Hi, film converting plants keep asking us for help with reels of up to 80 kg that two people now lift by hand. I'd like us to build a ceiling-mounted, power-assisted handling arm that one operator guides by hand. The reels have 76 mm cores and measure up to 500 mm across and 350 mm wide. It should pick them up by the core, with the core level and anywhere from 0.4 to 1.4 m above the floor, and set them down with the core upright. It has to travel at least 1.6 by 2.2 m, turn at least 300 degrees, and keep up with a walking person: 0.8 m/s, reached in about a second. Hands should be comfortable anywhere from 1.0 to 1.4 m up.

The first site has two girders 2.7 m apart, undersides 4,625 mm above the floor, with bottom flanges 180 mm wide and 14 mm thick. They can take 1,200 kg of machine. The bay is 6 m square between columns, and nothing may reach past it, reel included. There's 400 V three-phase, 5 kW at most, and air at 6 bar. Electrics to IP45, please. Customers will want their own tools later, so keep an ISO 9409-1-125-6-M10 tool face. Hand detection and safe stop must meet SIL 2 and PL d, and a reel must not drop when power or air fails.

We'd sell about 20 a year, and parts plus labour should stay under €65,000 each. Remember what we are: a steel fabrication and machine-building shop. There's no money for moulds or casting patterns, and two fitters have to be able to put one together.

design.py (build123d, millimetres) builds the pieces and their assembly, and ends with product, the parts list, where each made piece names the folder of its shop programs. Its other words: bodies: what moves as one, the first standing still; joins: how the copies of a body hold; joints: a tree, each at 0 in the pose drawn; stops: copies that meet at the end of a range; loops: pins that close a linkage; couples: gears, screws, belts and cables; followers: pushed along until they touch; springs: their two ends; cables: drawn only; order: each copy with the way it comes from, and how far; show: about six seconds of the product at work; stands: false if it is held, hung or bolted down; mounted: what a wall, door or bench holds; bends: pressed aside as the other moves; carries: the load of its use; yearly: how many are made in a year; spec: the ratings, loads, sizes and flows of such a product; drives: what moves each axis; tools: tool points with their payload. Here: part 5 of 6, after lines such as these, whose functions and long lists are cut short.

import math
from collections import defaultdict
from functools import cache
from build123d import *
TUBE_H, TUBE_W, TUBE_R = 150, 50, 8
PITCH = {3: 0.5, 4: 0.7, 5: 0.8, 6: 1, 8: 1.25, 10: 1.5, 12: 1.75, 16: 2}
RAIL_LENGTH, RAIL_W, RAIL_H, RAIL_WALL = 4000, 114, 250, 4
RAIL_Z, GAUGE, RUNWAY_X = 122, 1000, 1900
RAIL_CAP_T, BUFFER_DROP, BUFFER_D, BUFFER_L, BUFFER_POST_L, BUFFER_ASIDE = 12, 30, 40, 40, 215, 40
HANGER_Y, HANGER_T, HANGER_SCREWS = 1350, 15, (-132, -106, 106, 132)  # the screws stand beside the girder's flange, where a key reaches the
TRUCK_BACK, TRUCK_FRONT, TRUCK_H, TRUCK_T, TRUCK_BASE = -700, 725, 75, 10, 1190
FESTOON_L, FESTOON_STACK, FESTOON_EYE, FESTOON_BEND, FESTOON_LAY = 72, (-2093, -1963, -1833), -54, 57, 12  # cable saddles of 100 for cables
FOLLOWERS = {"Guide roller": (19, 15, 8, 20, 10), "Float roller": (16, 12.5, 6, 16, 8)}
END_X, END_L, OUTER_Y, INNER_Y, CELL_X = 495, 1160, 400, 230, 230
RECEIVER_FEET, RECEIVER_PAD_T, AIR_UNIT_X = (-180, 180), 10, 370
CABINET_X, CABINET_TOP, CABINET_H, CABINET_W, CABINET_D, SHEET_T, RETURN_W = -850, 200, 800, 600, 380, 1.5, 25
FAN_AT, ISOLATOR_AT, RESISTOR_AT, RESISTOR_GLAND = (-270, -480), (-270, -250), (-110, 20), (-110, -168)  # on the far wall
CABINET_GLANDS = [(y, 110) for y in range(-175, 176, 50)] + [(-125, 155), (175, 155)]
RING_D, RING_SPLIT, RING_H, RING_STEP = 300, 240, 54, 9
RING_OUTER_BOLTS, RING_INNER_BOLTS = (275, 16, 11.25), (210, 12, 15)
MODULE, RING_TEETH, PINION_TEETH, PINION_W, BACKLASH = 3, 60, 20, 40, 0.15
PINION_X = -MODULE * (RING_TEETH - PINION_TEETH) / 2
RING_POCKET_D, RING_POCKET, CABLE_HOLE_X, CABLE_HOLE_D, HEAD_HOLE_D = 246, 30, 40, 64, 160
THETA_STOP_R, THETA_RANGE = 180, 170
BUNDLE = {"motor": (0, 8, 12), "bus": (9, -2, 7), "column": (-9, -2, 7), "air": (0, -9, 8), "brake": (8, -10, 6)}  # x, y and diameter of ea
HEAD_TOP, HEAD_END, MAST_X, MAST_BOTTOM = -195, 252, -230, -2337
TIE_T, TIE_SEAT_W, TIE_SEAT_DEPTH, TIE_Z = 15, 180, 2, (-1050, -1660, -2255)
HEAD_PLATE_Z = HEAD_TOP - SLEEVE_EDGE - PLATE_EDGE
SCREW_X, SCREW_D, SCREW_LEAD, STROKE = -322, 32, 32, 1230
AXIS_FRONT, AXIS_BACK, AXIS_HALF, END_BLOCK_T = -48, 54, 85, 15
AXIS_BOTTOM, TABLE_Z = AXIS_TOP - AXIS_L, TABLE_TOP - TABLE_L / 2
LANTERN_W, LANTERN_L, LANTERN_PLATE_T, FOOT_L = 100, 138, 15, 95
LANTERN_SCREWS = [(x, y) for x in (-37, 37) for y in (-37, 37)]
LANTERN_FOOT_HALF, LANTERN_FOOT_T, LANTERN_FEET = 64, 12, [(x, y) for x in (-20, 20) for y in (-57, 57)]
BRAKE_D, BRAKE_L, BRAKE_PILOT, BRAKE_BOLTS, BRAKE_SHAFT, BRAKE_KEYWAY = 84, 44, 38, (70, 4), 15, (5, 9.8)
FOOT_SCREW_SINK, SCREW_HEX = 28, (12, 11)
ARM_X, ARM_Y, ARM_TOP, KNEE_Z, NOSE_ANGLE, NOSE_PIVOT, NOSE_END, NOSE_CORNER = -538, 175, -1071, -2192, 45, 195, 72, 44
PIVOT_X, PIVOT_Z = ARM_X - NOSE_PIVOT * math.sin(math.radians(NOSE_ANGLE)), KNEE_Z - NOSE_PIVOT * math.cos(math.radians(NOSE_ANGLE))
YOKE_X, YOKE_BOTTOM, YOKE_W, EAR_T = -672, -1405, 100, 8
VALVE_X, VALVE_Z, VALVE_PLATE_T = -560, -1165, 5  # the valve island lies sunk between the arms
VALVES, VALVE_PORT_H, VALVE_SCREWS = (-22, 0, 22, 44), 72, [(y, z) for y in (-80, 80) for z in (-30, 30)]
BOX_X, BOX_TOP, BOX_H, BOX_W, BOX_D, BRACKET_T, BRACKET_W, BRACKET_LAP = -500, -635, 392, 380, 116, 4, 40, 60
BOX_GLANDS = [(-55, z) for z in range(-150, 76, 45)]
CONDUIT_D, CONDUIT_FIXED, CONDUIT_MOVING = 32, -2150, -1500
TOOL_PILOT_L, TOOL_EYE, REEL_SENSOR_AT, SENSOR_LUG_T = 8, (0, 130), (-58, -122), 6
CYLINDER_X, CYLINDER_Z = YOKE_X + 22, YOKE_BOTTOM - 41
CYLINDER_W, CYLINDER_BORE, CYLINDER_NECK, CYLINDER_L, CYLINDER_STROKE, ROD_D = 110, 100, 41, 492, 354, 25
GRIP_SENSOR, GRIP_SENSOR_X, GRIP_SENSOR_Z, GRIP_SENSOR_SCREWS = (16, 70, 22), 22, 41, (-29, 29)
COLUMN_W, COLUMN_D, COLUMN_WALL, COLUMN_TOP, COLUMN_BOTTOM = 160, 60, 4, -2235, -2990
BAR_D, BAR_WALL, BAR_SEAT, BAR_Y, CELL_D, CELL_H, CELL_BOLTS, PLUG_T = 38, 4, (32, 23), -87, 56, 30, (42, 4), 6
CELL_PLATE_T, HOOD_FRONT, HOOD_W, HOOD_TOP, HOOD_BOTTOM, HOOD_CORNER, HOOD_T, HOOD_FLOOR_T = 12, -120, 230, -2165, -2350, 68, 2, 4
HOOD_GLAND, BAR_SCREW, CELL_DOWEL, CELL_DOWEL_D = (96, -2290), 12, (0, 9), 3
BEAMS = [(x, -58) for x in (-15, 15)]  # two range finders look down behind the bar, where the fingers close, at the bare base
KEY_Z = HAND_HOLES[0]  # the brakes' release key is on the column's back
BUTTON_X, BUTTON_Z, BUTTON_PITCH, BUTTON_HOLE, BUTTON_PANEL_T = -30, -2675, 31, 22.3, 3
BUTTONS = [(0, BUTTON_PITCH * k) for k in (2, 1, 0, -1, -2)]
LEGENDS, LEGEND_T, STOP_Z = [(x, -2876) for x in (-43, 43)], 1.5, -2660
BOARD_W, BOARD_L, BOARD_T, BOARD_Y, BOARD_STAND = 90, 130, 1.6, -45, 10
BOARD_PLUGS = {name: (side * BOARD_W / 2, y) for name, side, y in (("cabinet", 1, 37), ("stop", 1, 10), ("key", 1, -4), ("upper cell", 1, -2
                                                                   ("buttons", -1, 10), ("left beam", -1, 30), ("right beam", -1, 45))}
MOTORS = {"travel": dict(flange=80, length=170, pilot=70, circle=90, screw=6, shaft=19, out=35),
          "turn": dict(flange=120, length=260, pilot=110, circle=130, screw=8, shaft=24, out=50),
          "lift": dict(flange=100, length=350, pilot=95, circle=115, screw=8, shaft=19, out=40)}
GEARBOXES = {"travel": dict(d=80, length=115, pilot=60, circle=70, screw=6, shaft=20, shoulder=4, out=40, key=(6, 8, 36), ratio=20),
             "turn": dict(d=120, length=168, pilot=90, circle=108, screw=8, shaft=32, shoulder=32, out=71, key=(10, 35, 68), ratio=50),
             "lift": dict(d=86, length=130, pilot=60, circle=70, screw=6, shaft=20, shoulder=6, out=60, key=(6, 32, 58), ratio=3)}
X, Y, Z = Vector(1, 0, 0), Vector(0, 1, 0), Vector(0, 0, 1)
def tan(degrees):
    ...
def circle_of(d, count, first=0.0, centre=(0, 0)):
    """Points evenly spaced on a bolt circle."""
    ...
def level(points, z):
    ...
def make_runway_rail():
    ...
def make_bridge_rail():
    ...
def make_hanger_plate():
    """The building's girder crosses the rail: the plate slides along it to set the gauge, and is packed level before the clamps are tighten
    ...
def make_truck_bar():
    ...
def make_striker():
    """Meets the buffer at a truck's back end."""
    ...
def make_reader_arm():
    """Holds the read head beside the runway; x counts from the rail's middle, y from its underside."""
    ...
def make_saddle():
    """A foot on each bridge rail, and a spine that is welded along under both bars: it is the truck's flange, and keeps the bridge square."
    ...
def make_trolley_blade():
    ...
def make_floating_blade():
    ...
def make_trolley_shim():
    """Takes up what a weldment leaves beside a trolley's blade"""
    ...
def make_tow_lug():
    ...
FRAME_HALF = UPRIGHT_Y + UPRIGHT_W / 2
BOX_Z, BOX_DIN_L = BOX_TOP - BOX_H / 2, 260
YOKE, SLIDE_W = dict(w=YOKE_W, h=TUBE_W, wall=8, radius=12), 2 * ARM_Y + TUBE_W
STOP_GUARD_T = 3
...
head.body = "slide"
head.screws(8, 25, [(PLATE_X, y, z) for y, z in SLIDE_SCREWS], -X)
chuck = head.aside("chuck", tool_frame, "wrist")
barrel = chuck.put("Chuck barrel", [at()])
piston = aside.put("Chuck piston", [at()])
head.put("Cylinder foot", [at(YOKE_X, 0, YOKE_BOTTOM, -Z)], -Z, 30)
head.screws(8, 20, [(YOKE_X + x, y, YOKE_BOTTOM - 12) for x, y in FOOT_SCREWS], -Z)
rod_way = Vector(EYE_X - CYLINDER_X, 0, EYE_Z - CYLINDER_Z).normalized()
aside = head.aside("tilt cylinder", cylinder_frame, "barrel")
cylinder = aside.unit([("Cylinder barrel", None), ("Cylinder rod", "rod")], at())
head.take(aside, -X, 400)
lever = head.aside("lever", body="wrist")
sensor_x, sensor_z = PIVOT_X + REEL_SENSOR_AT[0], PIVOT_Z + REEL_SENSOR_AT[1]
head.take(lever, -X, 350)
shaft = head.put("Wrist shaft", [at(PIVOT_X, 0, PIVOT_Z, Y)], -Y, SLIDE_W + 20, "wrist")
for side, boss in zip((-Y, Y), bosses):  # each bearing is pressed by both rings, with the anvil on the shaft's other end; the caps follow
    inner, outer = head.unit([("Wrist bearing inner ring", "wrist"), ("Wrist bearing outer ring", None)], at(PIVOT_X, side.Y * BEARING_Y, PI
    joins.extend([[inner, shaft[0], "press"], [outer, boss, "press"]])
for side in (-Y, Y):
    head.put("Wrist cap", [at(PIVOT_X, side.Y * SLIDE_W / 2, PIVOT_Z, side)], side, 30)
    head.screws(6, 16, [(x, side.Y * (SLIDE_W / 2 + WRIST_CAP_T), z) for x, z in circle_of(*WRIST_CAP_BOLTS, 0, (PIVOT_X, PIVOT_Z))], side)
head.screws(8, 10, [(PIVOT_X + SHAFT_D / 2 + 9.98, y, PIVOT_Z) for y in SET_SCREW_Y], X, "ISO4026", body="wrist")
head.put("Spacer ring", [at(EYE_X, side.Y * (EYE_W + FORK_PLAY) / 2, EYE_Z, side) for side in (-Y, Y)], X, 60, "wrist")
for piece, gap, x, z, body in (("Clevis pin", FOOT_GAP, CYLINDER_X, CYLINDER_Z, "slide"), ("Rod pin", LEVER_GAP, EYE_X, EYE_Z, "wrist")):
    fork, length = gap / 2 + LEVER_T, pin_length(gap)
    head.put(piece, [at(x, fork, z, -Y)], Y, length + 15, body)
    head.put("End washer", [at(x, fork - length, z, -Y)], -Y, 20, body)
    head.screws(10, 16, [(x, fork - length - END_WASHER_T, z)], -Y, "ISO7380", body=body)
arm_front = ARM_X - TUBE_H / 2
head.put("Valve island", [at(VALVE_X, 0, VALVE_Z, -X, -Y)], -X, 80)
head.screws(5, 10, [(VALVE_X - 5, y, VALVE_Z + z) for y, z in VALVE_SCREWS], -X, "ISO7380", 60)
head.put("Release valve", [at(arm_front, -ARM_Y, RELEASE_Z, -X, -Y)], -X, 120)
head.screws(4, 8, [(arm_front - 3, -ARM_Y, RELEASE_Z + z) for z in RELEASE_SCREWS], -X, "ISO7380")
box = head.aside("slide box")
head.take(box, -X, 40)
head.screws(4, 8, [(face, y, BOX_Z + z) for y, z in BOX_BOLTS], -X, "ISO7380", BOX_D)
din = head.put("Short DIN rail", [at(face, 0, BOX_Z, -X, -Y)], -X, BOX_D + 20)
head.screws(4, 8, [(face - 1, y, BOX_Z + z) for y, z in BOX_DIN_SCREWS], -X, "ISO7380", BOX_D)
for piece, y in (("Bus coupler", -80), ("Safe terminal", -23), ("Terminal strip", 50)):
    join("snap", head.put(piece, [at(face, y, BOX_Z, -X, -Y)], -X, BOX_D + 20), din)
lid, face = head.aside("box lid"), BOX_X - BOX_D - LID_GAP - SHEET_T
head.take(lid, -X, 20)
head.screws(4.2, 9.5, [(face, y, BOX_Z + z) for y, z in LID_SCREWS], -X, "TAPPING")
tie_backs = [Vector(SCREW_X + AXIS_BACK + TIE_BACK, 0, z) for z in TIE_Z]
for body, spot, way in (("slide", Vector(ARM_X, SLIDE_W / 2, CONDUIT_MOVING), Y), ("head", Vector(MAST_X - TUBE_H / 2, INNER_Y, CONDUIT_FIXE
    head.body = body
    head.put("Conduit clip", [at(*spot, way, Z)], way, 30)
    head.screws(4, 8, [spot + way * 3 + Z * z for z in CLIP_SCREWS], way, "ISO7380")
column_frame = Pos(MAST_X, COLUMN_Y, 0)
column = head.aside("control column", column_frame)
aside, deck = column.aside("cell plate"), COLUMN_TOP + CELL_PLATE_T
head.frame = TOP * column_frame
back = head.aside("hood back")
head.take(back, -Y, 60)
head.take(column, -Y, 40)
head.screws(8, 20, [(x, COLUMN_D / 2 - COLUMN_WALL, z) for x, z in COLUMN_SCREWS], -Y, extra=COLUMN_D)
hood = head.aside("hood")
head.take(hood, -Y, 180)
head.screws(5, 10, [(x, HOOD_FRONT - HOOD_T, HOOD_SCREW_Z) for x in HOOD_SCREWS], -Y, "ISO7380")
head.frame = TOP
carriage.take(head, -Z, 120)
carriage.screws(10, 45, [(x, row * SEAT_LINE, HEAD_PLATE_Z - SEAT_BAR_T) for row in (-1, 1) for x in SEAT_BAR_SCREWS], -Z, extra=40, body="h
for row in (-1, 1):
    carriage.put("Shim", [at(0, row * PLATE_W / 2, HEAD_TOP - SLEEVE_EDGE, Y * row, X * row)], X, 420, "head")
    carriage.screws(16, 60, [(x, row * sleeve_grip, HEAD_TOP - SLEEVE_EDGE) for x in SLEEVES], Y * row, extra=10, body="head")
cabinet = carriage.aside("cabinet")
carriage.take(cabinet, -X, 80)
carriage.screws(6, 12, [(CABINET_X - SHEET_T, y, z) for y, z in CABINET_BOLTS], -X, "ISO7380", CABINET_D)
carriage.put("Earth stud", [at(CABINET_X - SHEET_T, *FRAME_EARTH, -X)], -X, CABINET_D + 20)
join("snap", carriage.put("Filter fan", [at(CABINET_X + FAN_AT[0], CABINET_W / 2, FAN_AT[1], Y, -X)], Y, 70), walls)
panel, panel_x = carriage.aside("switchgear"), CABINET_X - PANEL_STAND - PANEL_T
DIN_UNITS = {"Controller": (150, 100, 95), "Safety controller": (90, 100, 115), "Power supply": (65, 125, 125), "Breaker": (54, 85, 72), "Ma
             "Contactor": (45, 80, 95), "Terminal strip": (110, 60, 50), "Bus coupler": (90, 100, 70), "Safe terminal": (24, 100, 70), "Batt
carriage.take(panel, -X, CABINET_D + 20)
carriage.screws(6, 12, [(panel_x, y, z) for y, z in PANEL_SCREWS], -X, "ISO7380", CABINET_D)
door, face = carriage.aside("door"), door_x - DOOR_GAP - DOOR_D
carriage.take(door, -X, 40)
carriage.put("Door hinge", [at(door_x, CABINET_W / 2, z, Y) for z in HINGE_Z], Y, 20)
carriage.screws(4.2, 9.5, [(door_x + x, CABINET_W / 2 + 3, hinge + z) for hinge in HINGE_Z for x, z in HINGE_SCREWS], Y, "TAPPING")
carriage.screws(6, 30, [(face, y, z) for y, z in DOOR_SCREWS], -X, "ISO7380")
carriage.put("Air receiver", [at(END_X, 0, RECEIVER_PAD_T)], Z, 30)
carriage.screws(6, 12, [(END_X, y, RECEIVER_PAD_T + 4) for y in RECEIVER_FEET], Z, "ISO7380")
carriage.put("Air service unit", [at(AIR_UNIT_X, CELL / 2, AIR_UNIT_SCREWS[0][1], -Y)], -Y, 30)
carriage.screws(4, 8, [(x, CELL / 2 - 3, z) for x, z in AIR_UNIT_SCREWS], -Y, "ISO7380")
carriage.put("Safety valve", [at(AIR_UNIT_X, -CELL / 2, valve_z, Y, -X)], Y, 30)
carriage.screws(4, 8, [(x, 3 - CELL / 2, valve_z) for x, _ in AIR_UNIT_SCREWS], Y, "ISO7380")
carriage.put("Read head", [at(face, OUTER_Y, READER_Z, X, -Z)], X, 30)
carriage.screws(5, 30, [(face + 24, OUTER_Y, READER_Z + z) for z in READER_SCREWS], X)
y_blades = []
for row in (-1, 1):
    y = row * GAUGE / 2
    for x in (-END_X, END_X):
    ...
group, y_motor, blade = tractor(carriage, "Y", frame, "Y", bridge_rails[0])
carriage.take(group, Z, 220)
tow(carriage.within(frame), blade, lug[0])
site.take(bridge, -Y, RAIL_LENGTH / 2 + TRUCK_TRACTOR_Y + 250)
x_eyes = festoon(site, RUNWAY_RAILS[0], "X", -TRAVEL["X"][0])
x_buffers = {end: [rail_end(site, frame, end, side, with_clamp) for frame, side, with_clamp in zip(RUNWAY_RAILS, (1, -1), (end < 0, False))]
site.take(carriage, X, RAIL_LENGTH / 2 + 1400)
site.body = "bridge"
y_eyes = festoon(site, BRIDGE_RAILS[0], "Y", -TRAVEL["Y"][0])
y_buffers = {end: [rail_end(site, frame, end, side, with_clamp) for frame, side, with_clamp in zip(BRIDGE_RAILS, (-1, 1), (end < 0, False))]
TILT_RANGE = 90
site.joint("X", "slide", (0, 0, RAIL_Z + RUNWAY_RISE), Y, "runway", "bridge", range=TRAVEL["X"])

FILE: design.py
site.joint("Y", "slide", (0, 0, RAIL_Z), X, "bridge", "carriage", range=TRAVEL["Y"])
site.joint("theta", "hinge", (0, 0, ring_top - RING_H / 2), Z, "carriage", "head", range=[-THETA_RANGE, THETA_RANGE])
site.joint("pinion", "hinge", (PINION_X, 0, pinion_z), Z, "carriage")
site.joint("Z", "slide", (SCREW_X, 0, TABLE_Z), Z, "head", "slide", range=[-STROKE, 0])
site.joint("ball screw", "hinge", (SCREW_X, 0, MODULE_TOP), Z, "head")
site.joint("tilt", "hinge", (PIVOT_X, 0, PIVOT_Z), -Y, "slide", "wrist", range=[0, TILT_RANGE])
site.joint("barrel", "hinge", (CYLINDER_X, 0, CYLINDER_Z), -Y, "slide", range=[-1, 8])
site.joint("rod", "slide", (CYLINDER_X, 0, CYLINDER_Z), rod_way, "barrel", range=[-CYLINDER_STROKE, 0])
couples += [{"follows": "pinion", "drive": "theta", "ratio": RING_TEETH / PINION_TEETH, "between": [pinion[0], rings[1]]},
            {"follows": "ball screw", "drive": "Z", "ratio": -360 / SCREW_LEAD, "between": [screw, saddle], "unit": True}]
for axis, buffers, meet in (("X", x_buffers, (strikers, x_blades)), ("Y", y_buffers, (shields, y_blades[1::2]))):
    stops += [{"joint": axis, "at": limit, "between": list(pair)} for limit, end, names in zip(TRAVEL[axis], (-1, 1), meet) for pair in zip(names, buffers[end])]
stops += [{"joint": "Z", "at": limit, "between": [saddle, module]} for limit in (0, -STROKE)]
# Travel: 2.4 N m x 20 x 0.94 on a wheel of 125, whose tyre, worn and pulling the worse way, slips at 1180 N. Z: 4.8 N m x 3 x 0.87 on a lead of 32.
# Theta: 2.4 N m x 50 x 0.96 x 3. The current is limited to 180 N m at the gearbox, which is 6.4 kN on the pinion; the gearbox bears 235 N m and 6.7 kN.
#   The brake holds 360 N m at the ring, and slips at 3.4 N m at most: 177 N m and 6.3 kN, whether the head is stopped in a turn or thrown by a stop of X and Y.
# Tilt and grip: 6 bar. The tilt's torque is the least of its stroke, with the tool level: 4710 N on 147, less a tenth for the seals; the largest reel takes 335 N m.
drives += [*[{"joint": "X", "by": by, "rated": 720, "peak": 1150, "speed": 1000, "brake": True} for by in x_motors],
           {"joint": "Y", "by": y_motor, "rated": 720, "peak": 1150, "speed": 1000, "brake": True},
           {"joint": "theta", "by": theta_motor, "rated": 340, "peak": 540, "speed": 60, "brake": True},
           {"joint": "Z", "by": z_motor, "rated": 2440, "peak": 5500, "speed": 1000, "brake": True},
           {"joint": "tilt", "by": cylinder, "rated": 620, "peak": 620, "speed": 45, "brake": True},
           {"joint": "grip", "by": barrel + piston, "rated": 7300, "peak": 7300, "speed": 40}]


# ---------------------------------------------------------------- cables and hoses
ORANGE, BLUE, HOSE, SHEATH, SIGNAL, EARTH = "#e0661c rubber", "#6f9be0 plastic", "#aab6cf plastic", "black rubber", "#8b8d92 rubber", "#7fae2a rubber"
FESTOON_HANG = 226


def laid(body, bend, *corners, frame=TOP):
    """Straight runs on one body, with round corners."""
    spots = [Vector(corner) for corner in corners]
    legs = [b - a for a, b in zip(spots, spots[1:])]
    marks = [(spots[0], legs[0])]
    room = [leg.length * (0.49 if 0 < k < len(legs) - 1 else 0.97) for k, leg in enumerate(legs)]
    for k, (spot, before, after) in enumerate(zip(spots[1:], legs, legs[1:])):
        cut = max(min(bend * tan(before.get_angle(after) / 2), room[k], room[k + 1]), 1)
        marks += [(spot - before.normalized() * cut, before), (spot + after.normalized() * cut, after)]
    return [[body, point(*spot, frame), heading(way.normalized(), frame)] for spot, way in [*marks, (spots[-1], legs[-1])]]


def cable(d, finish, *runs):
    return {"d": d, "finish": finish, "through": [mark for run in runs for mark in run]}


def backward(run):
    return [[body, spot, [-v for v in way]] for body, spot, way in reversed(run)]


def on(piece, number, x, y, z):
    """A point of a copy, counted like the sizes."""
    return (places[piece][number - 1] * Pos(x, y, z)).position - TOP.position


def socket(kind, number, lead):
    """The last straight of a motor's cable."""
    return [on(f"{kind.capitalize()} motor", number, MOTORS[kind]["flange"] / 2 + 17, 0, plug_z(kind) - 48 - out) for out in (lead, 0)]


def hung(eyes, beside):
    """Through the eyes of a festoon, from its free end to its clamp."""
    side, low = FESTOON_BEND + 1, -FESTOON_HANG
    return [mark for body, eye in reversed(eyes) for mark in laid(body, FESTOON_BEND, *[(x, beside, z - FESTOON_LAY) for x, z in ((side, low), (side, 0), (-side, 0), (-side, low))], frame=eye)]


def gland(number, reach, beside=0):
    """Through a gland in the cabinet's back: a point inside and one outside."""
    y, z = CABINET_GLANDS[number]
    return (panel_x - reach, y + beside, z), (CABINET_X + 90, y + beside, z)


def terminal(piece, number, y=0, z=0):
    return on(piece, number, -y, z, DIN_UNITS[piece][2])


def drive_plug(number, row):
    return on("Servo drive", number, 0, BOOK_PLUGS[row], 204)


def out_of(spot, reach):
    """From a terminal forward to the plane in which its wire runs."""
    return spot, (panel_x - reach, spot.Y, spot.Z)


def wire(d, finish, a, b, reach):
    return cable(d, finish, laid("carriage", 3 * d, *out_of(a, reach), *out_of(b, reach)[::-1]))


def servo_lead(drive, number):
    return [*out_of(drive_plug(drive, 2), 250), *gland(number, 250)]


def to_resistor(d, start, reach, row, beside):
    """Out through the far wall and up to one of the brake resistor's plugs."""
    x, z, plug = CABINET_X + RESISTOR_GLAND[0] + beside, RESISTOR_GLAND[1], on("Brake resistor", 1, -beside, BOOK_PLUGS[row], 84)
    wall, out = CABINET_W / 2 - 85 + 10 * row, plug.Y + 36 + 10 * row
    return cable(d, SHEATH, laid("carriage", 3 * d, *out_of(start, reach), (panel_x - reach, wall, z - 12 * row), (x, wall, z), (x, out, z), (x, out, plug.Z), plug))


def to_bridge(beside, *start):
    """Round the cabinet's corner, under the boom and along the bridge's festoon."""
    x, y = -655 - beside, -FRAME_HALF - 36 + beside
    return laid("carriage", 36, *start, (x, start[-1][1], start[-1][2]), (x, y, 165), (CABINET_X - 50, y, 165), (CABINET_X - 50, y, -FESTOON_HANG)) + hung(y_eyes, beside)


def over_bridge(beside, *rest):
    """From the bridge's festoon clamp up the side of the rail."""
    x, y, low = FESTOON_STACK[0] - FESTOON_BEND - 1, -GAUGE / 2 + beside, RAIL_Z + FESTOON_EYE - FESTOON_HANG - 85
    flank = -GAUGE / 2 - 120 - beside
    return laid("bridge", 36, (x, y, low + 50), (x, y, low - beside), (x, flank, low - beside), (x, flank, 0), (-RAIL_LENGTH / 2, flank, 300 + beside), *rest)


def to_building(beside):
    x, y = -RUNWAY_X - beside, TRUCK_BACK - 20
    lead_in = laid("runway", 36, *[(x, FESTOON_STACK[0] - FESTOON_BEND - 1 - a, z) for a, z in ((0, 150), (0, 100), (92, 100), (92, ceiling))])
    return over_bridge(beside, (x, y + 75, 335), (x, y, 335), (x, y, 100)) + hung(x_eyes, beside) + lead_in


def to_head(name, *start):
    """Through the grip in the ring plate and down the slewing ring's middle."""
    x, y, _ = BUNDLE[name]
    return laid("carriage", 36, *start, (CABLE_HOLE_X + x, y, start[-1][2]), (CABLE_HOLE_X + x, y, HEAD_PLATE_Z - 10))


def through_clip(name, z):
    """The metre between the grip and the clip on the upper tie plate takes the twist."""
    x, y, _ = BUNDLE[name]
    return [(tie_backs[0].X + CLIP_RISE + x, y, height) for height in (TIE_Z[0] + 90, z)]


CONDUIT_X, CONDUIT_Y = MAST_X - TUBE_H / 2 - CLIP_RISE, SLIDE_W / 2 + CLIP_RISE


def to_slide(name, beside):
    """Down the far mast and into the conduit."""
    return laid("head", 36, *through_clip(name, -1250 + 3 * beside), (-240 + beside, 175 + beside, -1340 + 3 * beside), (CONDUIT_X, 175 + beside, -1400), (CONDUIT_X, INNER_Y + beside, -1500),
                (CONDUIT_X, INNER_Y + beside, CONDUIT_FIXED - 85))


def spare_turn(y):
    front, back = ARM_X - TUBE_H / 2, ARM_X + TUBE_H / 2
    return laid("slide", 70, (front, y, -1700), (front, y, -1950), (back, y - 8, -1950), (back, y - 18, -1800), (front - 12, y - 26, -1800), (front - 12, y - 26, -1930), (-690, y - 10, -2030))


def up_the_arm(beside, *rest):
    return laid("slide", 26, (ARM_X, CONDUIT_Y + beside, CONDUIT_MOVING - 40), (ARM_X, CONDUIT_Y + beside, CONDUIT_MOVING + 120), *rest)


def box_lead(number, unit, y):
    """From outside a gland of the slide's box to a terminal in it."""
    x, z = BOX_GLANDS[number]
    spot = terminal(*unit, y, (12, 4, -4, -12, 20, 30)[number])
    return [(BOX_X + x, BOX_W / 2 + 75, BOX_Z + z), (BOX_X + x, 145, BOX_Z + z), (BOX_X - 102, 110, BOX_Z + z), (BOX_X - 102, spot.Y, spot.Z), spot]


def valve_port(valve, side, out):
    return on("Valve island", 1, VALVES[valve], 14 * side, VALVE_PORT_H + out)

def release_port(side, out):
    return on("Release valve", 1, RELEASE_PORT_X - out, 14 * side, RELEASE_PORT_H)


def behind_yoke(y):
    return [(arm_front + 18, y, z) for z in (YOKE_BOTTOM + 70, YOKE_BOTTOM - 20)]


def to_chuck(side, number, *start):
    """Behind the yoke, through a spare turn and into a fitting on the chuck."""
    y = -75 - 5 * side
    return cable(8, BLUE, laid("slide", 26, *start, *behind_yoke(y), (arm_front, y, -1600)), spare_turn(y), laid("wrist", 0, *[on("Air fitting", number, 0, 0, z) for z in (30, 8)]))


def check_valve(number, height, along, across=0):
    return on("Check valve", number, 0, 0, height) + rod_way * along + Y * across


def board_lead(d, name, *rest):
    """From a plug on the handle board's edge; the points count from the column."""
    x, y = BOARD_PLUGS[name]
    z = deck + BOARD_STAND + BOARD_T + 3
    return laid("head", 3 * d, (x, BOARD_Y + y, z), (x + math.copysign(15, x), BOARD_Y + y, z), *rest, frame=TOP * column_frame)


def down_the_column(x, y, z):
    return (x, y, deck + 14), (x, y, z)


BUS_Y, COLUMN_LEAD_Y = 3.6, -3.6
isolator = Vector(CABINET_X + ISOLATOR_AT[0], CABINET_W / 2 - 30, ISOLATOR_AT[1])
rail_side, receiver_z = -(GAUGE + RAIL_W) / 2, RECEIVER_PAD_T + 82

# Supply rails
#   400 V, 3 phases, 16 A: building - festoons - isolator - breaker - mains filter - two contactors - five servo drives (6 A, 18 A peak); 4 x 2.5 mm2
#   Earth: the supply's fourth core - terminal strip - a stud each on panel, cabinet with frame, and door; each motor through its cable
#   24 V, 10 A: power supply behind the filter - battery unit, 10 minutes - fuses of the terminal strip - controller, safety controller and its outputs, drives' logic and brakes, fan, slide box,
#     handle board, read heads
#   5 V, 0.5 A: converter on the handle board - load cells, amplifiers, microcontroller
#   Air, 6 bar: building - festoons - filter regulator and non-return valve - receiver - safety valve with its lockable slide - valve island - check valves on tilt cylinder and chuck;
#     the line that opens the chuck, and pilots its check valve, also passes the release valve, which vents it when off
# Loads and inputs
#   X1, X2, Y and theta motors (2 A, 6 A peak), Z motor (6 A, 16 A peak): drives 1 to 5, one orange hybrid cable each, with 4 x 1.5 mm2, the brake's pair and the encoder's pair
#   Brake resistor: the DC link of drive 5, which lowers the load; its thermal switch goes to the safety controller, which then opens both contactors
#   Screw brake (0.8 A) and the safety valve's two coils (0.1 A each): safe outputs of the safety controller, black cables
#   X and Y read heads: the safety controller's SSI inputs, grey cables; it hands the positions on to the controller
#   Valves, pressure switch, the cylinder's reed switches and the reel sensor: the bus coupler in the slide's box, on EtherCAT P through the conduit
#   Release valve (0.1 A) with its spool switch, and grip sensor: the safe terminal beside that coupler, which only the safety controller works; black cables
#   Load cells and the three middle buttons (grip, tilt down, tilt up): the handle board, on RS-485 in the column's cable
#   Stop button (two channels): through the board and the same cable to the safety controller. The drives ramp down; after 0.6 s at the latest it opens both contactors and the safe torque off
#     and drops all brakes. It shuts and vents the safety valve at once; the check valves then hold tilt and grip
#   The two outer buttons (release, a channel each): the same way. The release valve opens only when both are held for a second, all axes stand, and the lifting drive's torque
#     shows that the reel is set down (under 100 N on the tool). The island's valve must then open too, so no one press, output or valve drops a reel.
#     Z lifts no more than those 100 N until the grip sensor finds the piston 10 to 16 out, where the jaws bite a core of 76
#   Hand sensors (two channels): the same way. Each is on only while an echo comes from between 20 below its lens and 80 above the base; no echo, a covered lens or a thing lying on the base is off.
#     Both must agree, and before each start both must have ranged the bare base and the load cells must read zero.
#     With no hand on the bar the drives ramp down and stand in safe operating stop, and the safety valve is shut; the contactors stay closed
#   Release key: the same way. With the stop button down, it lifts brakes from the battery for as long as it is held. Left: X, Y and theta, which are then pushed by hand.
#     Right: both of Z; the slide sinks on the shorted windings, the brakes drop again over 50 mm/s, and a ratchet on the screw's hexagon, under the brake's cap, winds it up with 11 N m
#   Fan: terminal strip
cables = [
    cable(12, SHEATH, to_bridge(-2, isolator + Z * 35, isolator + Z * 110, (panel_x - 335, 160, -100), (panel_x - 335, *CABINET_GLANDS[2]), gland(2, 0)[1]), to_building(-2)),
    cable(12, HOSE, to_bridge(-14.5, on("Air service unit", 1, -32, 0, 32), (292, 173, -35), (292, 173, 45), (292, 260, 45), (-540, 260, 45), (-540, -60, 45)), to_building(-14.5)),
    cable(12, ORANGE, to_bridge(22, *servo_lead(1, 0)), over_bridge(22, (-1800, -642, 410), (-1800, 800, 410), on("Travel motor", 1, 57, 100, -59), *socket("travel", 1, 156))),
    cable(12, ORANGE, to_bridge(10, *servo_lead(2, 1)), over_bridge(10, (-1800, rail_side - 7, 290), (2050, rail_side - 7, 290), (2050, rail_side - 7, 410), (2050, 800, 410),
                                                                      on("Travel motor", 2, 57, 100, -9), *socket("travel", 2, 106))),
    cable(6, SIGNAL, to_bridge(-24, *out_of(terminal("Safety controller", 1, -38, 25), 275), *gland(3, 275, -3.5)),
          over_bridge(-24, (-1800, rail_side - 4, 270), (2030, rail_side - 4, 270), (2030, rail_side - 4, 430), (2030, -220, 430), on("Read head", 1, -100, 0, 12), on("Read head", 1, -28, 0, 12))),
    cable(6, SIGNAL, laid("carriage", 25, *out_of(terminal("Safety controller", 1, -22, 25), 285), *gland(3, 285, 3.5), (-740, 40, 20), (-600, 300, 20), (137, 300, 20), (137, OUTER_Y, 60), on("Read head", 2, 28, 0, 12) + Z * -60, on("Read head", 2, 28, 0, 12))),
    cable(12, ORANGE, laid("carriage", 40, *servo_lead(3, 4), (-480, 25, 110), (-250, -320, 116.5), *socket("travel", 3, 76))),
    cable(12, ORANGE, laid("carriage", 38, *servo_lead(4, 5), (-500, 75, 110), (-250, 85, 170), (17, 85, 170), *socket("turn", 1, 61))),
    cable(12, ORANGE, to_head("motor", *servo_lead(5, 6), (CABLE_HOLE_X, 125, 110)),
          laid("head", 45, *through_clip("motor", -1170), (-232, 120, -1170), (-232, 120, -740), (-389, 120, -740), *socket("lift", 1, 112))),
    cable(7, SIGNAL, to_head("bus", *out_of(terminal("Controller", 1, 30, 20), 295), *gland(7, 295, BUS_Y), (-500, 179, 110), (CABLE_HOLE_X + 14, 179, 70)), to_slide("bus", 5),
          up_the_arm(5, (ARM_X, CONDUIT_Y + 41, CONDUIT_MOVING + 300), *box_lead(0, ("Bus coupler", 1), -25))),
    cable(7, SIGNAL, to_head("column", *out_of(terminal("Safety controller", 1, 25, 20), 305), *gland(7, 305, COLUMN_LEAD_Y), (-500, 171, 110), (CABLE_HOLE_X - 14, 171, 70)),
          laid("head", 25, *through_clip("column", -1130), (-241, -120, -1230), (-180, -199, -1330), (-180, -199, -2170), *[(MAST_X + HOOD_GLAND[0], y, HOOD_GLAND[1]) for y in (-190, -255)]),
          backward(board_lead(7, "cabinet", (91, -7, deck + 2), *[(HOOD_GLAND[0], y, HOOD_GLAND[1]) for y in (-20, 20)]))),
    cable(8, BLUE, laid("carriage", 25, on("Air service unit", 1, 32, 0, 32), (438, 173, -35), (438, 235, receiver_z), (END_X, 235, receiver_z), (END_X, 168, receiver_z))),
    cable(6, SHEATH, to_head("brake", *out_of(terminal("Safety controller", 1, 38, -12), 315), *gland(9, 315), (CABLE_HOLE_X + BUNDLE["brake"][0], *CABINET_GLANDS[9])),
          laid("head", 25, *through_clip("brake", FOOT_TOP - FOOT_L - 40), *[(SCREW_X + 26, BUNDLE["brake"][1], z) for z in (FOOT_TOP - FOOT_L - 40, BRAKE_Z - BRAKE_L)])),
    cable(6, SHEATH, laid("carriage", 25, *out_of(terminal("Safety controller", 1, 38, 6), 325), *gland(8, 325), (AIR_UNIT_X + 15, *CABINET_GLANDS[8]),
                          *[on("Safety valve", 1, -15, y, 32) for y in (160, 60)])),
    cable(8, BLUE, laid("carriage", 25, (END_X, -168, receiver_z), (END_X, -235, receiver_z), (438, -235, receiver_z), (438, -173, 0), *[on("Safety valve", 1, x, 0, 32) for x in (-68, -32)])),
    cable(8, BLUE, to_head("air", *[on("Safety valve", 1, x, 0, 32) for x in (32, 76)], (294, -173, receiver_z), (140, -173, receiver_z)), to_slide("air", -5),
          up_the_arm(-5, (ARM_X, CONDUIT_Y, VALVE_Z - 60), (-628, CONDUIT_Y, VALVE_Z), (-628, 120, VALVE_Z), (VALVE_X - 14, 120, VALVE_Z), (VALVE_X - 14, 70, VALVE_Z))),
    cable(CONDUIT_D, "black plastic", laid("head", 0, *[(CONDUIT_X, INNER_Y, CONDUIT_FIXED + z) for z in (50, -85)]), laid("slide", 0, *[(ARM_X, CONDUIT_Y, CONDUIT_MOVING + z) for z in (-40, 50)])),
    # on the slide
    cable(7, SIGNAL, laid("slide", 22, *[(x, y, VALVE_Z + 20) for x, y in ((VALVE_X - 34, 70), (VALVE_X - 34, 100), (-640, 100), (-640, 170))], (-640, 285, -1050), (BOX_X - 55, 285, -1010), *box_lead(1, ("Bus coupler", 1), 0))),
    cable(6, SHEATH, laid("barrel", 18, on("Cylinder barrel", 1, 10, CYLINDER_W / 2 - 2, 115), on("Cylinder barrel", 1, 10, 80, 115), on("Cylinder barrel", 1, -40, 95, 40)),
          laid("slide", 22, *behind_yoke(95)[::-1], (-650, 95, -1260), (-650, 300, -1050), (BOX_X - 55, 300, -970), *box_lead(2, ("Terminal strip", 1), 20))),
    cable(6, SHEATH, laid("wrist", 20, *[(sensor_x + x, y, sensor_z + z) for x, y, z in ((76, 0, 0), (102, 0, 0), (102, 0, -75), (35, 55, -75), (35, 60, 10), (85, 60, 60))]),
          laid("slide", 22, (-625, 75, -2200), (-640, 90, -1900), (-640, 110, -1600), *behind_yoke(115)[::-1], (-650, 115, -1265), (-650, 315, -1060), (BOX_X - 55, 315, -930), *box_lead(3, ("Bus coupler", 1), 14))),
    cable(4, SHEATH, laid("slide", 12, *[terminal(*unit, y, 10) + X * -out for unit, y, out in ((("Bus coupler", 1), 30, 0), (("Bus coupler", 1), 30, 20), (("Terminal strip", 1), -35, 40), (("Terminal strip", 1), -35, 0))])),
    cable(4, SHEATH, laid("slide", 12, *[terminal(*unit, y, z) + X * -out for unit, y, z, out in ((("Safe terminal", 1), 0, -25, 0), (("Safe terminal", 1), 0, -25, 20),
                                                                                                 (("Terminal strip", 1), -25, -10, 40), (("Terminal strip", 1), -25, -10, 0))])),
    *[cable(8, BLUE, laid("slide", 26, valve_port(0, side, 0), valve_port(0, side, 33 + 5 * side), (-655 - 7 * side, 72 + 6 * side, -1250), *behind_yoke(72 + 6 * side)),
            laid("barrel", 26, check_valve(number, -60, -20, 72 + 6 * side), check_valve(number, 20, 0, 72 + 6 * side), check_valve(number, 20, 0, 13.5))) for number, side in ((1, -1), (2, 1))],
    *[cable(8, BLUE, laid("barrel", 0, check_valve(a, 79, 9 * way, 4.5 * way), check_valve(b, 22, -13 * way, 4.5 * way))) for a, b, way in ((1, 2, 1), (2, 1, -1))],
    to_chuck(-1, 1, valve_port(3, -1, 0), valve_port(3, -1, 28), (-660, -44, -1240)),
    cable(8, BLUE, laid("slide", 26, valve_port(3, 1, 0), valve_port(3, 1, 36), release_port(1, 40), release_port(1, 0))),
    to_chuck(1, 2, release_port(-1, 0), release_port(-1, 36)),
    cable(6, SHEATH, laid("slide", 20, *[on("Release valve", 1, *RELEASE_PLUG) + X * out for out in (0, 38)], (-625, -ARM_Y, -1090), (-620, 330, -1090), (-620, 330, -1020), (BOX_X - 55, 330, -890), *box_lead(4, ("Safe terminal", 1), 0))),
    cable(6, SHEATH, laid("slide", 20, *box_lead(5, ("Safe terminal", 1), 0)[::-1], (BOX_X - 55, 345, -850), (-620, 345, -1015), (-620, 345, -1080), (-620, -125, -1080), *behind_yoke(-125), (arm_front, -92, -1600)),
          spare_turn(-92), laid("wrist", 18, *[on("Grip sensor", 1, x, y, 14) for x, y in ((34, 70), (34, 15), (GRIP_SENSOR[0] / 2, 15))])),
    *[cable(4, BLUE, laid("wrist", 0, on("Chuck check valve", a, 4 * way, -9 * way, 22), on("Chuck check valve", b, 4 * way, 9 * way, 12))) for a, b, way in ((1, 2, 1), (2, 1, -1))],
    # in the control column
    cable(4, SHEATH, board_lead(4, "upper cell", (60, -58, COLUMN_TOP - 15), (25.5, BAR_Y + 11.5, COLUMN_TOP - 15))),
    cable(4, SHEATH, board_lead(4, "lower cell", (-66, -40, deck + 14), *down_the_column(-64, -1, COLUMN_BOTTOM + 70), (0, -6, COLUMN_BOTTOM + 25), (0, -6, COLUMN_BOTTOM - LEAD_DEPTH), (0, BAR_Y + CELL_D / 2, COLUMN_BOTTOM - LEAD_DEPTH))),
    cable(4, SIGNAL, board_lead(4, "stop", (58, -3, deck), (58, -3, -2400), (15, 0, STOP_Z + 100), (15, 0, STOP_Z), (COLUMN_W / 2 + STOP_GUARD_T - 48, 0, STOP_Z))),
    cable(3, SIGNAL, board_lead(3, "key", (62, -30, deck + 4), (51, -14, deck + 4), (51, 4, deck + 4), (51, 4, -2370), (0, -5, KEY_Z + 45), (0, -5, KEY_Z + 10))),
    cable(3.5, SIGNAL, board_lead(3.5, "buttons", *down_the_column(-53, -3, -2400), (BUTTON_X, 21, -2500), (BUTTON_X, 21, BUTTON_Z + BUTTONS[0][1] + 4), (BUTTON_X, 9, BUTTON_Z + BUTTONS[0][1] + 4))),
    *[cable(3, SIGNAL, laid("head", 10, *[(BUTTON_X, y, BUTTON_Z + z) for y, z in ((9, a - 4), (20, a - 4), (20, b + 4), (9, b + 4))], frame=TOP * column_frame)) for (_, a), (_, b) in zip(BUTTONS, BUTTONS[1:])],
    cable(3, SIGNAL, board_lead(3, "buttons", *down_the_column(-52, 6, BUTTON_Z + BUTTONS[-1][1] - 30), *[(BUTTON_X, y, BUTTON_Z + BUTTONS[-1][1] - z) for y, z in ((21, 30), (21, 4), (9, 4))])),
    *[cable(3, SHEATH, board_lead(3, name, (-92, BOARD_Y + BOARD_PLUGS[name][1], deck), (-92, lane, COLUMN_TOP - 50), (x - 14, lane, COLUMN_TOP - 50), (x, y, COLUMN_TOP - 62),
                                  (x, y, HOOD_BOTTOM - HOOD_FLOOR_T + HAND_SENSOR_L))) for name, lane, (x, y) in zip(("left beam", "right beam"), (-50, -42), BEAMS)],
    # in the cabinet
    cable(10, SHEATH, laid("carriage", 30, isolator - Z * 35, isolator - Z * 90, *out_of(terminal("Breaker", 1, 0, 15), 150)[::-1])),
    wire(10, SHEATH, terminal("Breaker", 1, 0, -15), terminal("Mains filter", 1, 0, -25), 125),
    wire(10, SHEATH, terminal("Mains filter", 1, 0, 5), terminal("Contactor", 2, 0, 15), 135),
    wire(8, SHEATH, terminal("Contactor", 2, 5, -15), terminal("Contactor", 1, -5, -15), 125),
    wire(10, SHEATH, terminal("Contactor", 1, 0, 15), drive_plug(3, 0), 245),
    *[wire(8, SHEATH, drive_plug(k, 0) - Z * 13, drive_plug(k + 1, 0) + Z * 13, 232) for k in range(1, 5)],
    to_resistor(8, drive_plug(5, 0) - Z * 13, 232, 0, -2.5),
    to_resistor(4, terminal("Safety controller", 1, 20, 0), 215, 1, 4.5),
    *[wire(6, SIGNAL, drive_plug(k, 1) - Z * 13, drive_plug(k + 1, 1) + Z * 13, 226) for k in range(1, 5)],
    wire(6, SIGNAL, terminal("Controller", 1, 0, 20), drive_plug(1, 1) + Z * 13, 262),
    wire(6, SIGNAL, terminal("Safety controller", 1, 0, 20), drive_plug(5, 1) - Z * 13, 262),
    wire(4, SIGNAL, terminal("Controller", 1, 55, 0), terminal("Safety controller", 1, -30, 0), 135),
    *[wire(4, SIGNAL, terminal("Safety controller", 1, y, -25), terminal("Contactor", number, 14, 0), 160) for number, y in ((1, -15), (2, 15))],
    wire(6, SHEATH, terminal("Mains filter", 1, 10, 30), terminal("Power supply", 1, 10, -35), 150),
    wire(5, BLUE, terminal("Power supply", 1, -15, 20), terminal("Battery unit", 1, -15, 20), 150),
    wire(5, BLUE, terminal("Battery unit", 1, -15, -10), terminal("Terminal strip", 2, 45, 8), 185),
    wire(4, BLUE, terminal("Terminal strip", 2, 5, 8), terminal("Controller", 1, -15, -25), 120),
    wire(4, BLUE, terminal("Terminal strip", 2, 25, 8), terminal("Safety controller", 1, -35, -25), 145),
    cable(4, BLUE, laid("carriage", 14, *out_of(terminal("Terminal strip", 2, 35, -10), 170), (panel_x - 170, 255, -520), (CABINET_X + FAN_AT[0] + 62, 255, -520))),
    wire(4, BLUE, terminal("Terminal strip", 2, -15, 8), drive_plug(1, 0) + Z * 13, 275),
    cable(4, EARTH, laid("carriage", 14, isolator - Y * 25.5, isolator - Y * 65, *out_of(terminal("Terminal strip", 2, 0, -10), 215)[::-1])),
    *[wire(5, EARTH, terminal("Terminal strip", 2, y, -10), on(*stud, 0, 0, 14), reach) for y, stud, reach in ((-30, ("Earth stud", 2), 75), (-45, ("Earth stud", 1), 85), (-15, ("Door earth stud", 1), 320))]]

# ---------------------------------------------------------------- the list of pieces
YELLOW, GREY, BLACK, ZINC, STEEL = "#f9b800 paint", "#c4c7cd paint", "black paint", "zinc steel", "structural steel S355"
MADE = {  # material and finish: pieces
    (STEEL, YELLOW): ["End tube", "Side tube", "Air side tube", "Cell tube", "Web tube", "Corner strut", "Tube cap", "Square cap", "Shield plate", "Pinch lug", "Sleeve", "Tow post", "Post gusset", "Tow lug",
                      "Receiver pad", "Reader post", "Cabinet arm", "Cabinet beam", "Upright", "Sill", "Festoon boom", "Head beam", "Mast", "Nut plate", "Brace", "Tie plate",
                      "Slide arm", "Shoulder", "Stub", "Nose", "Nose cap", "Wrist boss", "Slide plate", "Yoke ear", "Yoke", "Valve plate", "Truck bar", "Saddle",
                      "Striker", "Reader arm", "Seat bar"],
    ("mild steel S235", YELLOW): ["Box bracket"],
    (STEEL, "#a9a6a3 paint"): ["Lever cheek", "Lever hub", "Tool plate", "Sensor lug"],
    (STEEL, BLACK): ["Tractor blade", "Motor cheek", "Bearing cheek", "Spring seat", "Rail cap"],
    (STEEL, ZINC): ["Trolley blade", "Floating blade", "Hanger plate", "Tow link"],
    ("free-cutting steel 11SMnPb30", ZINC): ["Spacer", "End washer", "Large washer", "Buffer post", "Spring sleeve", "Cheek stay", "Spacer ring"],
    ("phosphor bronze", "bronze"): ["Pivot bush"],
    ("alloy steel 42CrMo4", "blackened steel"): ["Wrist shaft", "Clevis pin", "Rod pin", "Pinion", "Chuck piston", "Jaw"],
    ("steel C45", "blackened steel"): ["Drive hub"],
    ("spring steel", ZINC): ["Grip spring"],
    ("spring steel", BLACK): ["Rocker spring"],
    ("steel DC01", GREY): ["Cabinet body", "Cabinet end", "Cabinet door", "Box body", "Box end", "Box lid"],
    ("stainless steel 304", "stainless steel"): ["Hood", "Hood front", "Hood back", "Hood floor", "Sensor bracket", "Shim", "Trolley shim"],
    ("aluminium 6063-T6", "aluminium"): ["Runway rail", "Bridge rail", "Column", "Control bar"],
    ("aluminium 6061-T6", "aluminium"): ["Ring plate", "Head plate", "Table", "Gearbox plate", "Wrist cap", "Cell plate", "Column base", "Bar plug",
                                         "Stop guard", "Chuck barrel", "Coupling housing"],
    ("aluminium 6061-T6", BLACK): ["Screw foot"],
    ("aluminium 7075-T6", "aluminium"): ["Chuck head"],
    ("aluminium 5052-H32", "aluminium"): ["Wheel guard", "Button panel", "Column cover", "Mounting panel"],
    ("acetal (POM)", "black plastic"): ["Chuck tip"],
    ("foam", "black rubber"): ["Hood seal"],
    ("acrylic", "black plastic"): ["Legend plate"],
    ("PA12", "#5c5e63 plastic"): ["Column shoe"],
    ("FR4", "green"): ["Handle board"]}


def thread(d, spots, way, depth, male=False, pitch=None):
    return [{"male": male, "d": d, "pitch": pitch or PITCH[d], "from": list(Vector(spot)), "to": list(Vector(spot) + way * depth)} for spot in spots]


def stud(d, length, pitch=None):
    return thread(d, [(0, 0)], -Z, length, True, pitch)


def bore(d, length, pitch=None):
    return thread(d, [(0, 0)], Z, length, False, pitch)


def bought(name, finish, material, grams, threads=None):
    return {"bought": name, "finish": finish, "material": material, "grams": grams, **({"threads": threads} if threads else {})}


def drive_parts(kind, motor_name, gearbox_name, motor_kg, gearbox_kg, finish):
    name, size, servo = kind.capitalize(), GEARBOXES[kind], MOTORS[kind]
    seats = thread(size["screw"], circle_of(size["circle"], 4, 45), Z, 18) + thread(servo["screw"], level(circle_of(servo["circle"], 4, 45), size["length"]), -Z, 18)
    shaft_end = thread(10, [(0, 0, -size["out"])], Z, 24) if kind == "turn" else None
    carrier = 210 if kind == "travel" else 310  # grams of each kilogram
    return {f"{name} motor": bought(motor_name, BLACK, "aluminium", 750 * motor_kg), f"{name} rotor": bought(motor_name, "steel", "steel", 250 * motor_kg),
            f"{name} gearbox": bought(gearbox_name, finish, "steel", (960 - carrier) * gearbox_kg, seats), f"{name} planet carrier": bought(gearbox_name, "steel", "steel", carrier * gearbox_kg, shaft_end),
            f"{name} sun hub": bought(gearbox_name, "steel", "steel", 40 * gearbox_kg)}


LIFT_MOTOR = "AC servo motor 400 V 3 kW 6000 rpm, flange 100, with 24 V holding brake 12 N m and safety multiturn absolute encoder"
RING = "four-point slewing ring 300 with lip seals and inner teeth m3 z60"
LINEAR_MODULE = "closed linear module 170 x 102, stroke 1230, with ball screw 32 x 32, two ball rail guides size 25, end buffers, long saddle carriage and second shaft end"
CYLINDER, WRIST_BEARING = "air cylinder ISO 15552 100 x 354 with swivel eye, rod eye ISO 8139 and two reed switches", "ball bearing 6008-2RS"
CELL_THREADS = thread(5, circle_of(*CELL_BOLTS, 45), Z, 10) + thread(8, [(0, 0, CELL_H)], -Z, 12)
CABLE_TROLLEY = "cable trolley on four wheels, with swivel, cable saddle 100 and strap"
TRACK_WHEEL = "polyamide track wheel 80 x 28 on a sealed ball bearing 6202, with spacer bush"
BOUGHT = {
    **{name: {"bought": f"{standard} {'' if standard == 'TAPPING' else 'M'}{m}x{length}", "finish": "blackened steel" if standard != "TAPPING" else ZINC} for name, (standard, m, length) in screws_used.items()},
    **{f"Cheek bearing {ring} ring": bought("ball bearing 6807-2RS", "steel", "steel", grams) for ring, grams in (("inner", 12), ("outer", 18))},
    "Lock nut": {"bought": "ISO7040 M12"}, "Tool dowel": {"bought": "ISO2338 10x20"}, "Seat dowel": {"bought": "ISO2338 10x30"}, "Cell dowel": {"bought": "ISO2338 3x10"},

    "Panel standoff": {"bought": "STANDOFF M6x12"}, "Clinch nut": {"bought": "CLINCH M6"},
    "Piston seal": {"bought": "ORING 118x3.5"}, "Plunger seal": {"bought": "ORING 33x3.5"},
    "Garter ring": bought("NBR garter ring, cord 3, stretched from 48 to 58", "black rubber", "rubber NBR", 1.4),
    **drive_parts("travel", "AC servo motor 400 V 750 W, 3000 rpm rated and 5000 at most, flange 80, with 24 V holding brake and absolute encoder",
                  "planetary gearbox size 80, 20:1, keyed shaft 20 x 40, 2.5 kN radial, with clamp hub", 3.6, 2.8, BLACK),
    **drive_parts("turn", "AC servo motor 400 V 750 W 3000 rpm, flange 120, with safety multiturn encoder and a 24 V spring brake set to 2.4 N m, 3.4 at most",
                  "planetary gearbox size 120, 50:1, 235 N m, 6.7 kN radial, with clamp hub", 8, 9, "steel"),
    **drive_parts("lift", LIFT_MOTOR, "planetary gearbox size 90, 3:1, with clamp hub", 6.4, 3.4, BLACK),
    "Lift motor shield": bought(LIFT_MOTOR, "aluminium", "aluminium", 300), "Lift motor brake": bought(LIFT_MOTOR, BLACK, "aluminium", 3500),
    "Slewing ring outer": bought(RING, "steel", "steel", 9500, thread(10, circle_of(*RING_OUTER_BOLTS), -Z, 28)),
    "Slewing ring inner": bought(RING, "steel", "steel", 8500, thread(10, level(circle_of(*RING_INNER_BOLTS), -RING_H - RING_STEP), Z, 28)),
    "Lift module": bought(LINEAR_MODULE, "aluminium", "aluminium", 36000,
                          thread(8, MODULE_SCREWS, -X, 16) + thread(6, level(LANTERN_FEET, MODULE_TOP), -Z, END_BLOCK_T) + thread(6, level(LANTERN_SCREWS, FOOT_TOP), Z, END_BLOCK_T)),
    "Lift carriage": bought(LINEAR_MODULE, "aluminium", "aluminium", 9000, thread(8, CARRIAGE_SCREWS, X, 16)),
    "Ball screw": bought(LINEAR_MODULE, "steel", "steel", 9800, thread(BRAKE_SHAFT, [(0, 0, SCREW_END + SCREW_HEX[1])], Z, BRAKE_HUB_Z + 2 - SCREW_END - SCREW_HEX[1], True, 1)),
    "Foot nut": bought("self-locking shaft nut M15 x 1", ZINC, "steel", 14, bore(BRAKE_SHAFT, FOOT_NUT_H, 1)),
    "Coupling": bought("fail-safe jaw coupling 60 N m, without backlash, with keyed clamp hubs, bores 20", "aluminium", "aluminium", 400),
    "Screw brake": bought("power-off holding brake 20 N m, 24 V 20 W, enclosed, with through bore", "blackened steel", "steel", 1300),
    "Screw brake hub": bought("toothed hub for a holding brake, bore 15 with keyway", "steel", "steel", 140), "Brake cap": bought("push-in rubber cap for a bore of 32", "black rubber", "rubber NBR", 5),
    "Wrist bearing inner ring": bought(WRIST_BEARING, "steel", "steel", 70), "Wrist bearing outer ring": bought(WRIST_BEARING, "steel", "steel", 120),
    "Cylinder barrel": bought(CYLINDER, "aluminium", "aluminium", 5600, thread(PORT_D, CYLINDER_PORTS, -X, PORT_L, pitch=PORT_PITCH)), "Cylinder rod": bought(CYLINDER, "chrome", "steel", 3300),
    "Cylinder foot": bought("offset clevis foot for an ISO 15552 cylinder of 100", "aluminium", "aluminium", 480),
    "Check valve": bought("pilot check valve G1/2 with flow control and push-in fitting", "nickel", "brass", 170, stud(PORT_D, PORT_L, PORT_PITCH)),
    "Chuck check valve": bought("pilot check valve M10 x 1 with sealing ring and pilot port for tube 4", "nickel", "brass", 55, stud(10, 8, 1) + thread(10, [(0, 0, CHUCK_VALVE_H)], -Z, 10, pitch=1)),
    "Air fitting": bought("push-in fitting M10 x 1 for tube 8", "nickel", "brass", 14, stud(10, 8, 1)),
    "Valve island": bought("valve island, four 5/3 valves 24 V 1 W, vented in mid position, with pressure switch", "aluminium", "aluminium", 1900),
    "Release valve": bought("3/2 valve 24 V 2 W, shut and vented when off, with spool switch, silencer and plug", "#dfe2da plastic", "aluminium", 260),
    "Grip sensor": bought("magnetic position sensor 24 V, two channels, 50 travel", "black plastic", "PA6", 45), "Piston magnet": bought("ring magnet 120 x 100 x 4, NdFeB", "nickel", "steel", 105),
    "Air receiver": bought("air receiver 5 l 11 bar with safety valve, drain, foot and straps", "#2f5fa8 paint", "steel", 3400),
    "Air service unit": bought("filter regulator 6 bar with gauge, lockable shut-off valve and non-return valve", "#8b8d92 plastic", "aluminium", 550),
    "Safety valve": bought("safety exhaust valve, two monitored channels 24 V 2 W, PL d, with soft start, silencer and lockable slide", "#8b8d92 plastic", "aluminium", 700),
    "Wheel": bought(TRACK_WHEEL, "#e6dccb plastic", "PA6", 125), "Wheel hub": bought(TRACK_WHEEL, "steel", "steel", 65),
    "Drive tyre": bought("bonded polyurethane tyre 125 x 50", "#a8583c rubber", "rubber", 310), "Hub cap": bought("push-in rubber dust cap 52 for a bore of 27", "black rubber", "rubber NBR", 10),
    **{roller: bought(f"cam follower KR{d}", "steel", "steel", grams, thread(m, [(0, 0, -shank)], -Z, length - shank, True)) for (roller, (d, _, m, length, shank)), grams in zip(FOLLOWERS.items(), (32, 19))},
    "Wear strip": bought("hardened stainless wear strip 20 x 1.5 with dovetail edges, 50 HRC", "stainless steel", "stainless steel 420", 890),
    "Top roller": bought("polyamide roller 32 on a ball bearing, with stud M8", "#e6dccb plastic", "PA6", 22, stud(8, 7)),
    "Tow bearing": bought("maintenance-free spherical plain bearing 12 x 22 with wide inner ring", "steel", "steel", 26),
    "Rail buffer": bought("steel-faced rubber buffer 40 x 40 M8", "black rubber", "rubber", 100, stud(8, RAIL_CAP_T)),
    "Turn buffer": bought("rubber-faced stop pin 30 x 45 M8", "black rubber", "steel", 150, stud(8, 12)),
    "Girder clamp": bought("girder clamp M12 with bolt", ZINC, "cast iron", 330, stud(12, HANGER_T)),
    "Festoon trolley": bought(CABLE_TROLLEY, "black plastic", "PA6", 130), "Festoon wheels": bought(CABLE_TROLLEY, "#f0f0ec plastic", "PA6", 25),
    "Festoon clamp": bought("festoon end clamp for a rail cap, with cable saddle 100", ZINC, "steel", 620),
    "Code tape": bought("self-adhesive optical code tape 12 x 3600", "black rubber", "steel", 140),
    "Read head": bought("absolute optical read head 24 V 2 W, SIL 2, for a gap of 3 to 12", "black plastic", "aluminium", 160),
    "Conduit clip": bought("holder for corrugated conduit 32", "black plastic", "PA6", 25),
    "Cable grip": bought("split rubber cable grip for a hole of 64", "black rubber", "rubber EPDM", 90),
    "Cable gland": bought("cable gland M20 x 1.5", "#8b8d92 plastic", "PA6", 12, stud(20, 9, 1.5)), "Gland nut": bought("gland nut M20 x 1.5", "#8b8d92 plastic", "PA6", 3, bore(20, 5, 1.5)),
    "Outlet filter": bought("snap-in outlet filter 150, IP54", "#cfd1d4 plastic", "ABS", 160), "Filter fan": bought("snap-in filter fan 150, 24 V 6 W, IP54", "#cfd1d4 plastic", "ABS", 650),
    "Isolator": bought("load-break switch 3 x 25 A 400 V with earth terminal", "#8b8d92 plastic", "PA6", 160, thread(22, [(0, 0, 13)], -Z, 13, True, 1.5)),
    "Isolator knob": bought("lockable knob for a load-break switch", "#c0281e plastic", "PA6", 50, bore(22, 13, 1.5)),
    "Door hinge": bought("surface hinge 180 degrees", BLACK, "zinc", 70), "Door gasket": bought("hollow EPDM door gasket", "black rubber", "rubber EPDM", 300),
    "Box gasket": bought("self-adhesive foam gasket 18 x 4", "black rubber", "foam", 15), "Hood gasket": bought("self-adhesive foam gasket 6 x 4", "black rubber", "foam", 2),
    "Channel plug": bought("split rubber cable block 16 x 28 for a lead of 4", "black rubber", "rubber EPDM", 10),
    "Servo drive": bought("servo drive 400 V 6 A, 18 A peak, EtherCAT, safe torque off, safe stop, safe speed, safe torque limit, short-circuit braking, brake output", "#3c3f45 plastic", "aluminium", 2700),
    "Brake resistor": bought("brake resistor 47 ohm 600 W, IP65, with thermal switch", "aluminium", "aluminium", 1200),
    "Wiring duct": bought("slotted wiring duct 40 x 60", "#8b8d92 plastic", "PVC", 200),
    "DIN rail": bought("DIN rail 35 x 7.5 x 440", ZINC, "steel", 150), "Short DIN rail": bought("DIN rail 35 x 7.5 x 260", ZINC, "steel", 90),
    "Controller": bought("industrial PC 24 V 25 W with EtherCAT master", "#8b8d92 plastic", "aluminium", 1100),
    "Safety controller": bought("safety controller 24 V 5 W with two position inputs, safe outputs 2 A and FSoE master, SIL 2, PL d", "#f2c500 plastic", "PC", 450),
    "Power supply": bought("power supply 400 V to 24 V 10 A", "aluminium", "aluminium", 1000), "Breaker": bought("circuit breaker 3 x 16 A", "#e8e8e4 plastic", "PA6", 350),
    "Battery unit": bought("DC UPS 24 V 10 A with sealed lead battery 1.3 Ah and fuse", "#3c3f45 plastic", "aluminium", 2000),
    "Safe terminal": bought("FSoE terminal 24 V 1 W with four safe inputs and two safe outputs 0.5 A, SIL 2, PL d", "#f2c500 plastic", "PC", 90),
    "Mains filter": bought("mains filter 3 x 16 A", "aluminium", "aluminium", 900), "Contactor": bought("contactor 3 x 18 A, coil 24 V", "#3c3f45 plastic", "PA6", 420),
    "Terminal strip": bought("terminal strip with fuse terminals 2 A and 6 A and earth terminals", "#8b8d92 plastic", "PA6", 250), "Bus coupler": bought("EtherCAT module 24 V 3 W with 8 inputs and 8 outputs", "#e8e8e4 plastic", "PC", 280),
    "Load cell": bought("three-axis load cell 500 N, 5 V", "stainless steel", "aluminium", 170, CELL_THREADS),
    "Torque cell": bought("four-axis load cell, three forces of 500 N and torque 10 N m, 5 V, IP67", "stainless steel", "aluminium", 180, CELL_THREADS),
    **{f"{name} button": bought(f"push button 22, 24 V, {name.lower()}", f"{colour} plastic", "PA6", 30, stud(22, 14, 1.5)) for name, colour in (("Red", "#b81f35"), ("Green", "#0c8c84"), ("Blue", "#1c4c8c"), ("Black", "black"))},
    "Button nut": bought("ring nut M22 x 1.5", "black plastic", "PA6", 2, bore(22, 5, 1.5)),
    "Stop button": bought("emergency stop button 22, two break contacts", "#c0281e plastic", "PA6", 55, stud(22, 14, 1.5)),
    "Release key": bought("key switch 22, 24 V, three positions, sprung to the middle", "black plastic", "PA6", 70, stud(22, 14, 1.5)),
    "Hand sensor": bought("infrared time-of-flight sensor M12, 24 V, range 1 m, on only with a target in its taught window", "black plastic", "brass", 20, stud(12, 12, 1)),
    "Reel sensor": bought("diffuse light sensor M12 with lock nut and plug, 24 V", "nickel", "brass", 45, stud(12, SENSOR_LUG_T + 2, 1)),
    "Earth stud": bought("earth stud M6 with toothed lock washer, ring lug and nut", "brass", "brass", 12, stud(6, 8)),
    "Door earth stud": bought("weld stud M6 with toothed lock washer, ring lug and nut", ZINC, "steel", 10),
    "Board spacer": bought("spacer M3 x 10, male and female", "brass", "brass", 2, stud(3, 6) + thread(3, [(0, 0, BOARD_STAND)], -Z, 7))}


def folder(name):
    return name.lower().replace(" ", "_")


if __name__ == "__main__":
    def copies(name, piece):
        return [place * piece for place in places[name]]

    assembly = Compound(children=[
        *copies("Runway rail", make_runway_rail()),  # Runway rail
        *copies("Wear strip", make_wear_strip()),  # Wear strip
        *copies("Hanger plate", make_hanger_plate()),  # Hanger plate
        *copies("Girder clamp", make_girder_clamp()),  # Girder clamp
        *copies("Code tape", make_slab(RAIL_LENGTH - 400, 12, 0.6)),  # Code tape
        *copies("Bridge rail", make_bridge_rail()),  # Bridge rail
        *copies("Truck bar", make_truck_bar()),  # Truck bar
        *copies("Tow lug", make_tow_lug()),  # Tow lug
        *copies("Saddle", make_saddle()),  # Saddle
        *copies("Striker", make_striker()),  # Striker
        *copies("Reader arm", make_reader_arm()),  # Reader arm
        *copies("Trolley blade", make_trolley_blade()),  # Trolley blade
        *copies("Floating blade", make_floating_blade()),  # Floating blade
        *copies("Top roller", make_turned(TOP_ROLLER)),  # Top roller
        *copies("Trolley shim", make_trolley_shim()),  # Trolley shim
        *copies("Guide roller", make_follower("Guide roller")),  # Guide roller
        *copies("Float roller", make_follower("Float roller")),  # Float roller
        *copies("Wheel", make_wheel()),  # Wheel
        *copies("Wheel hub", make_wheel_hub()),  # Wheel hub
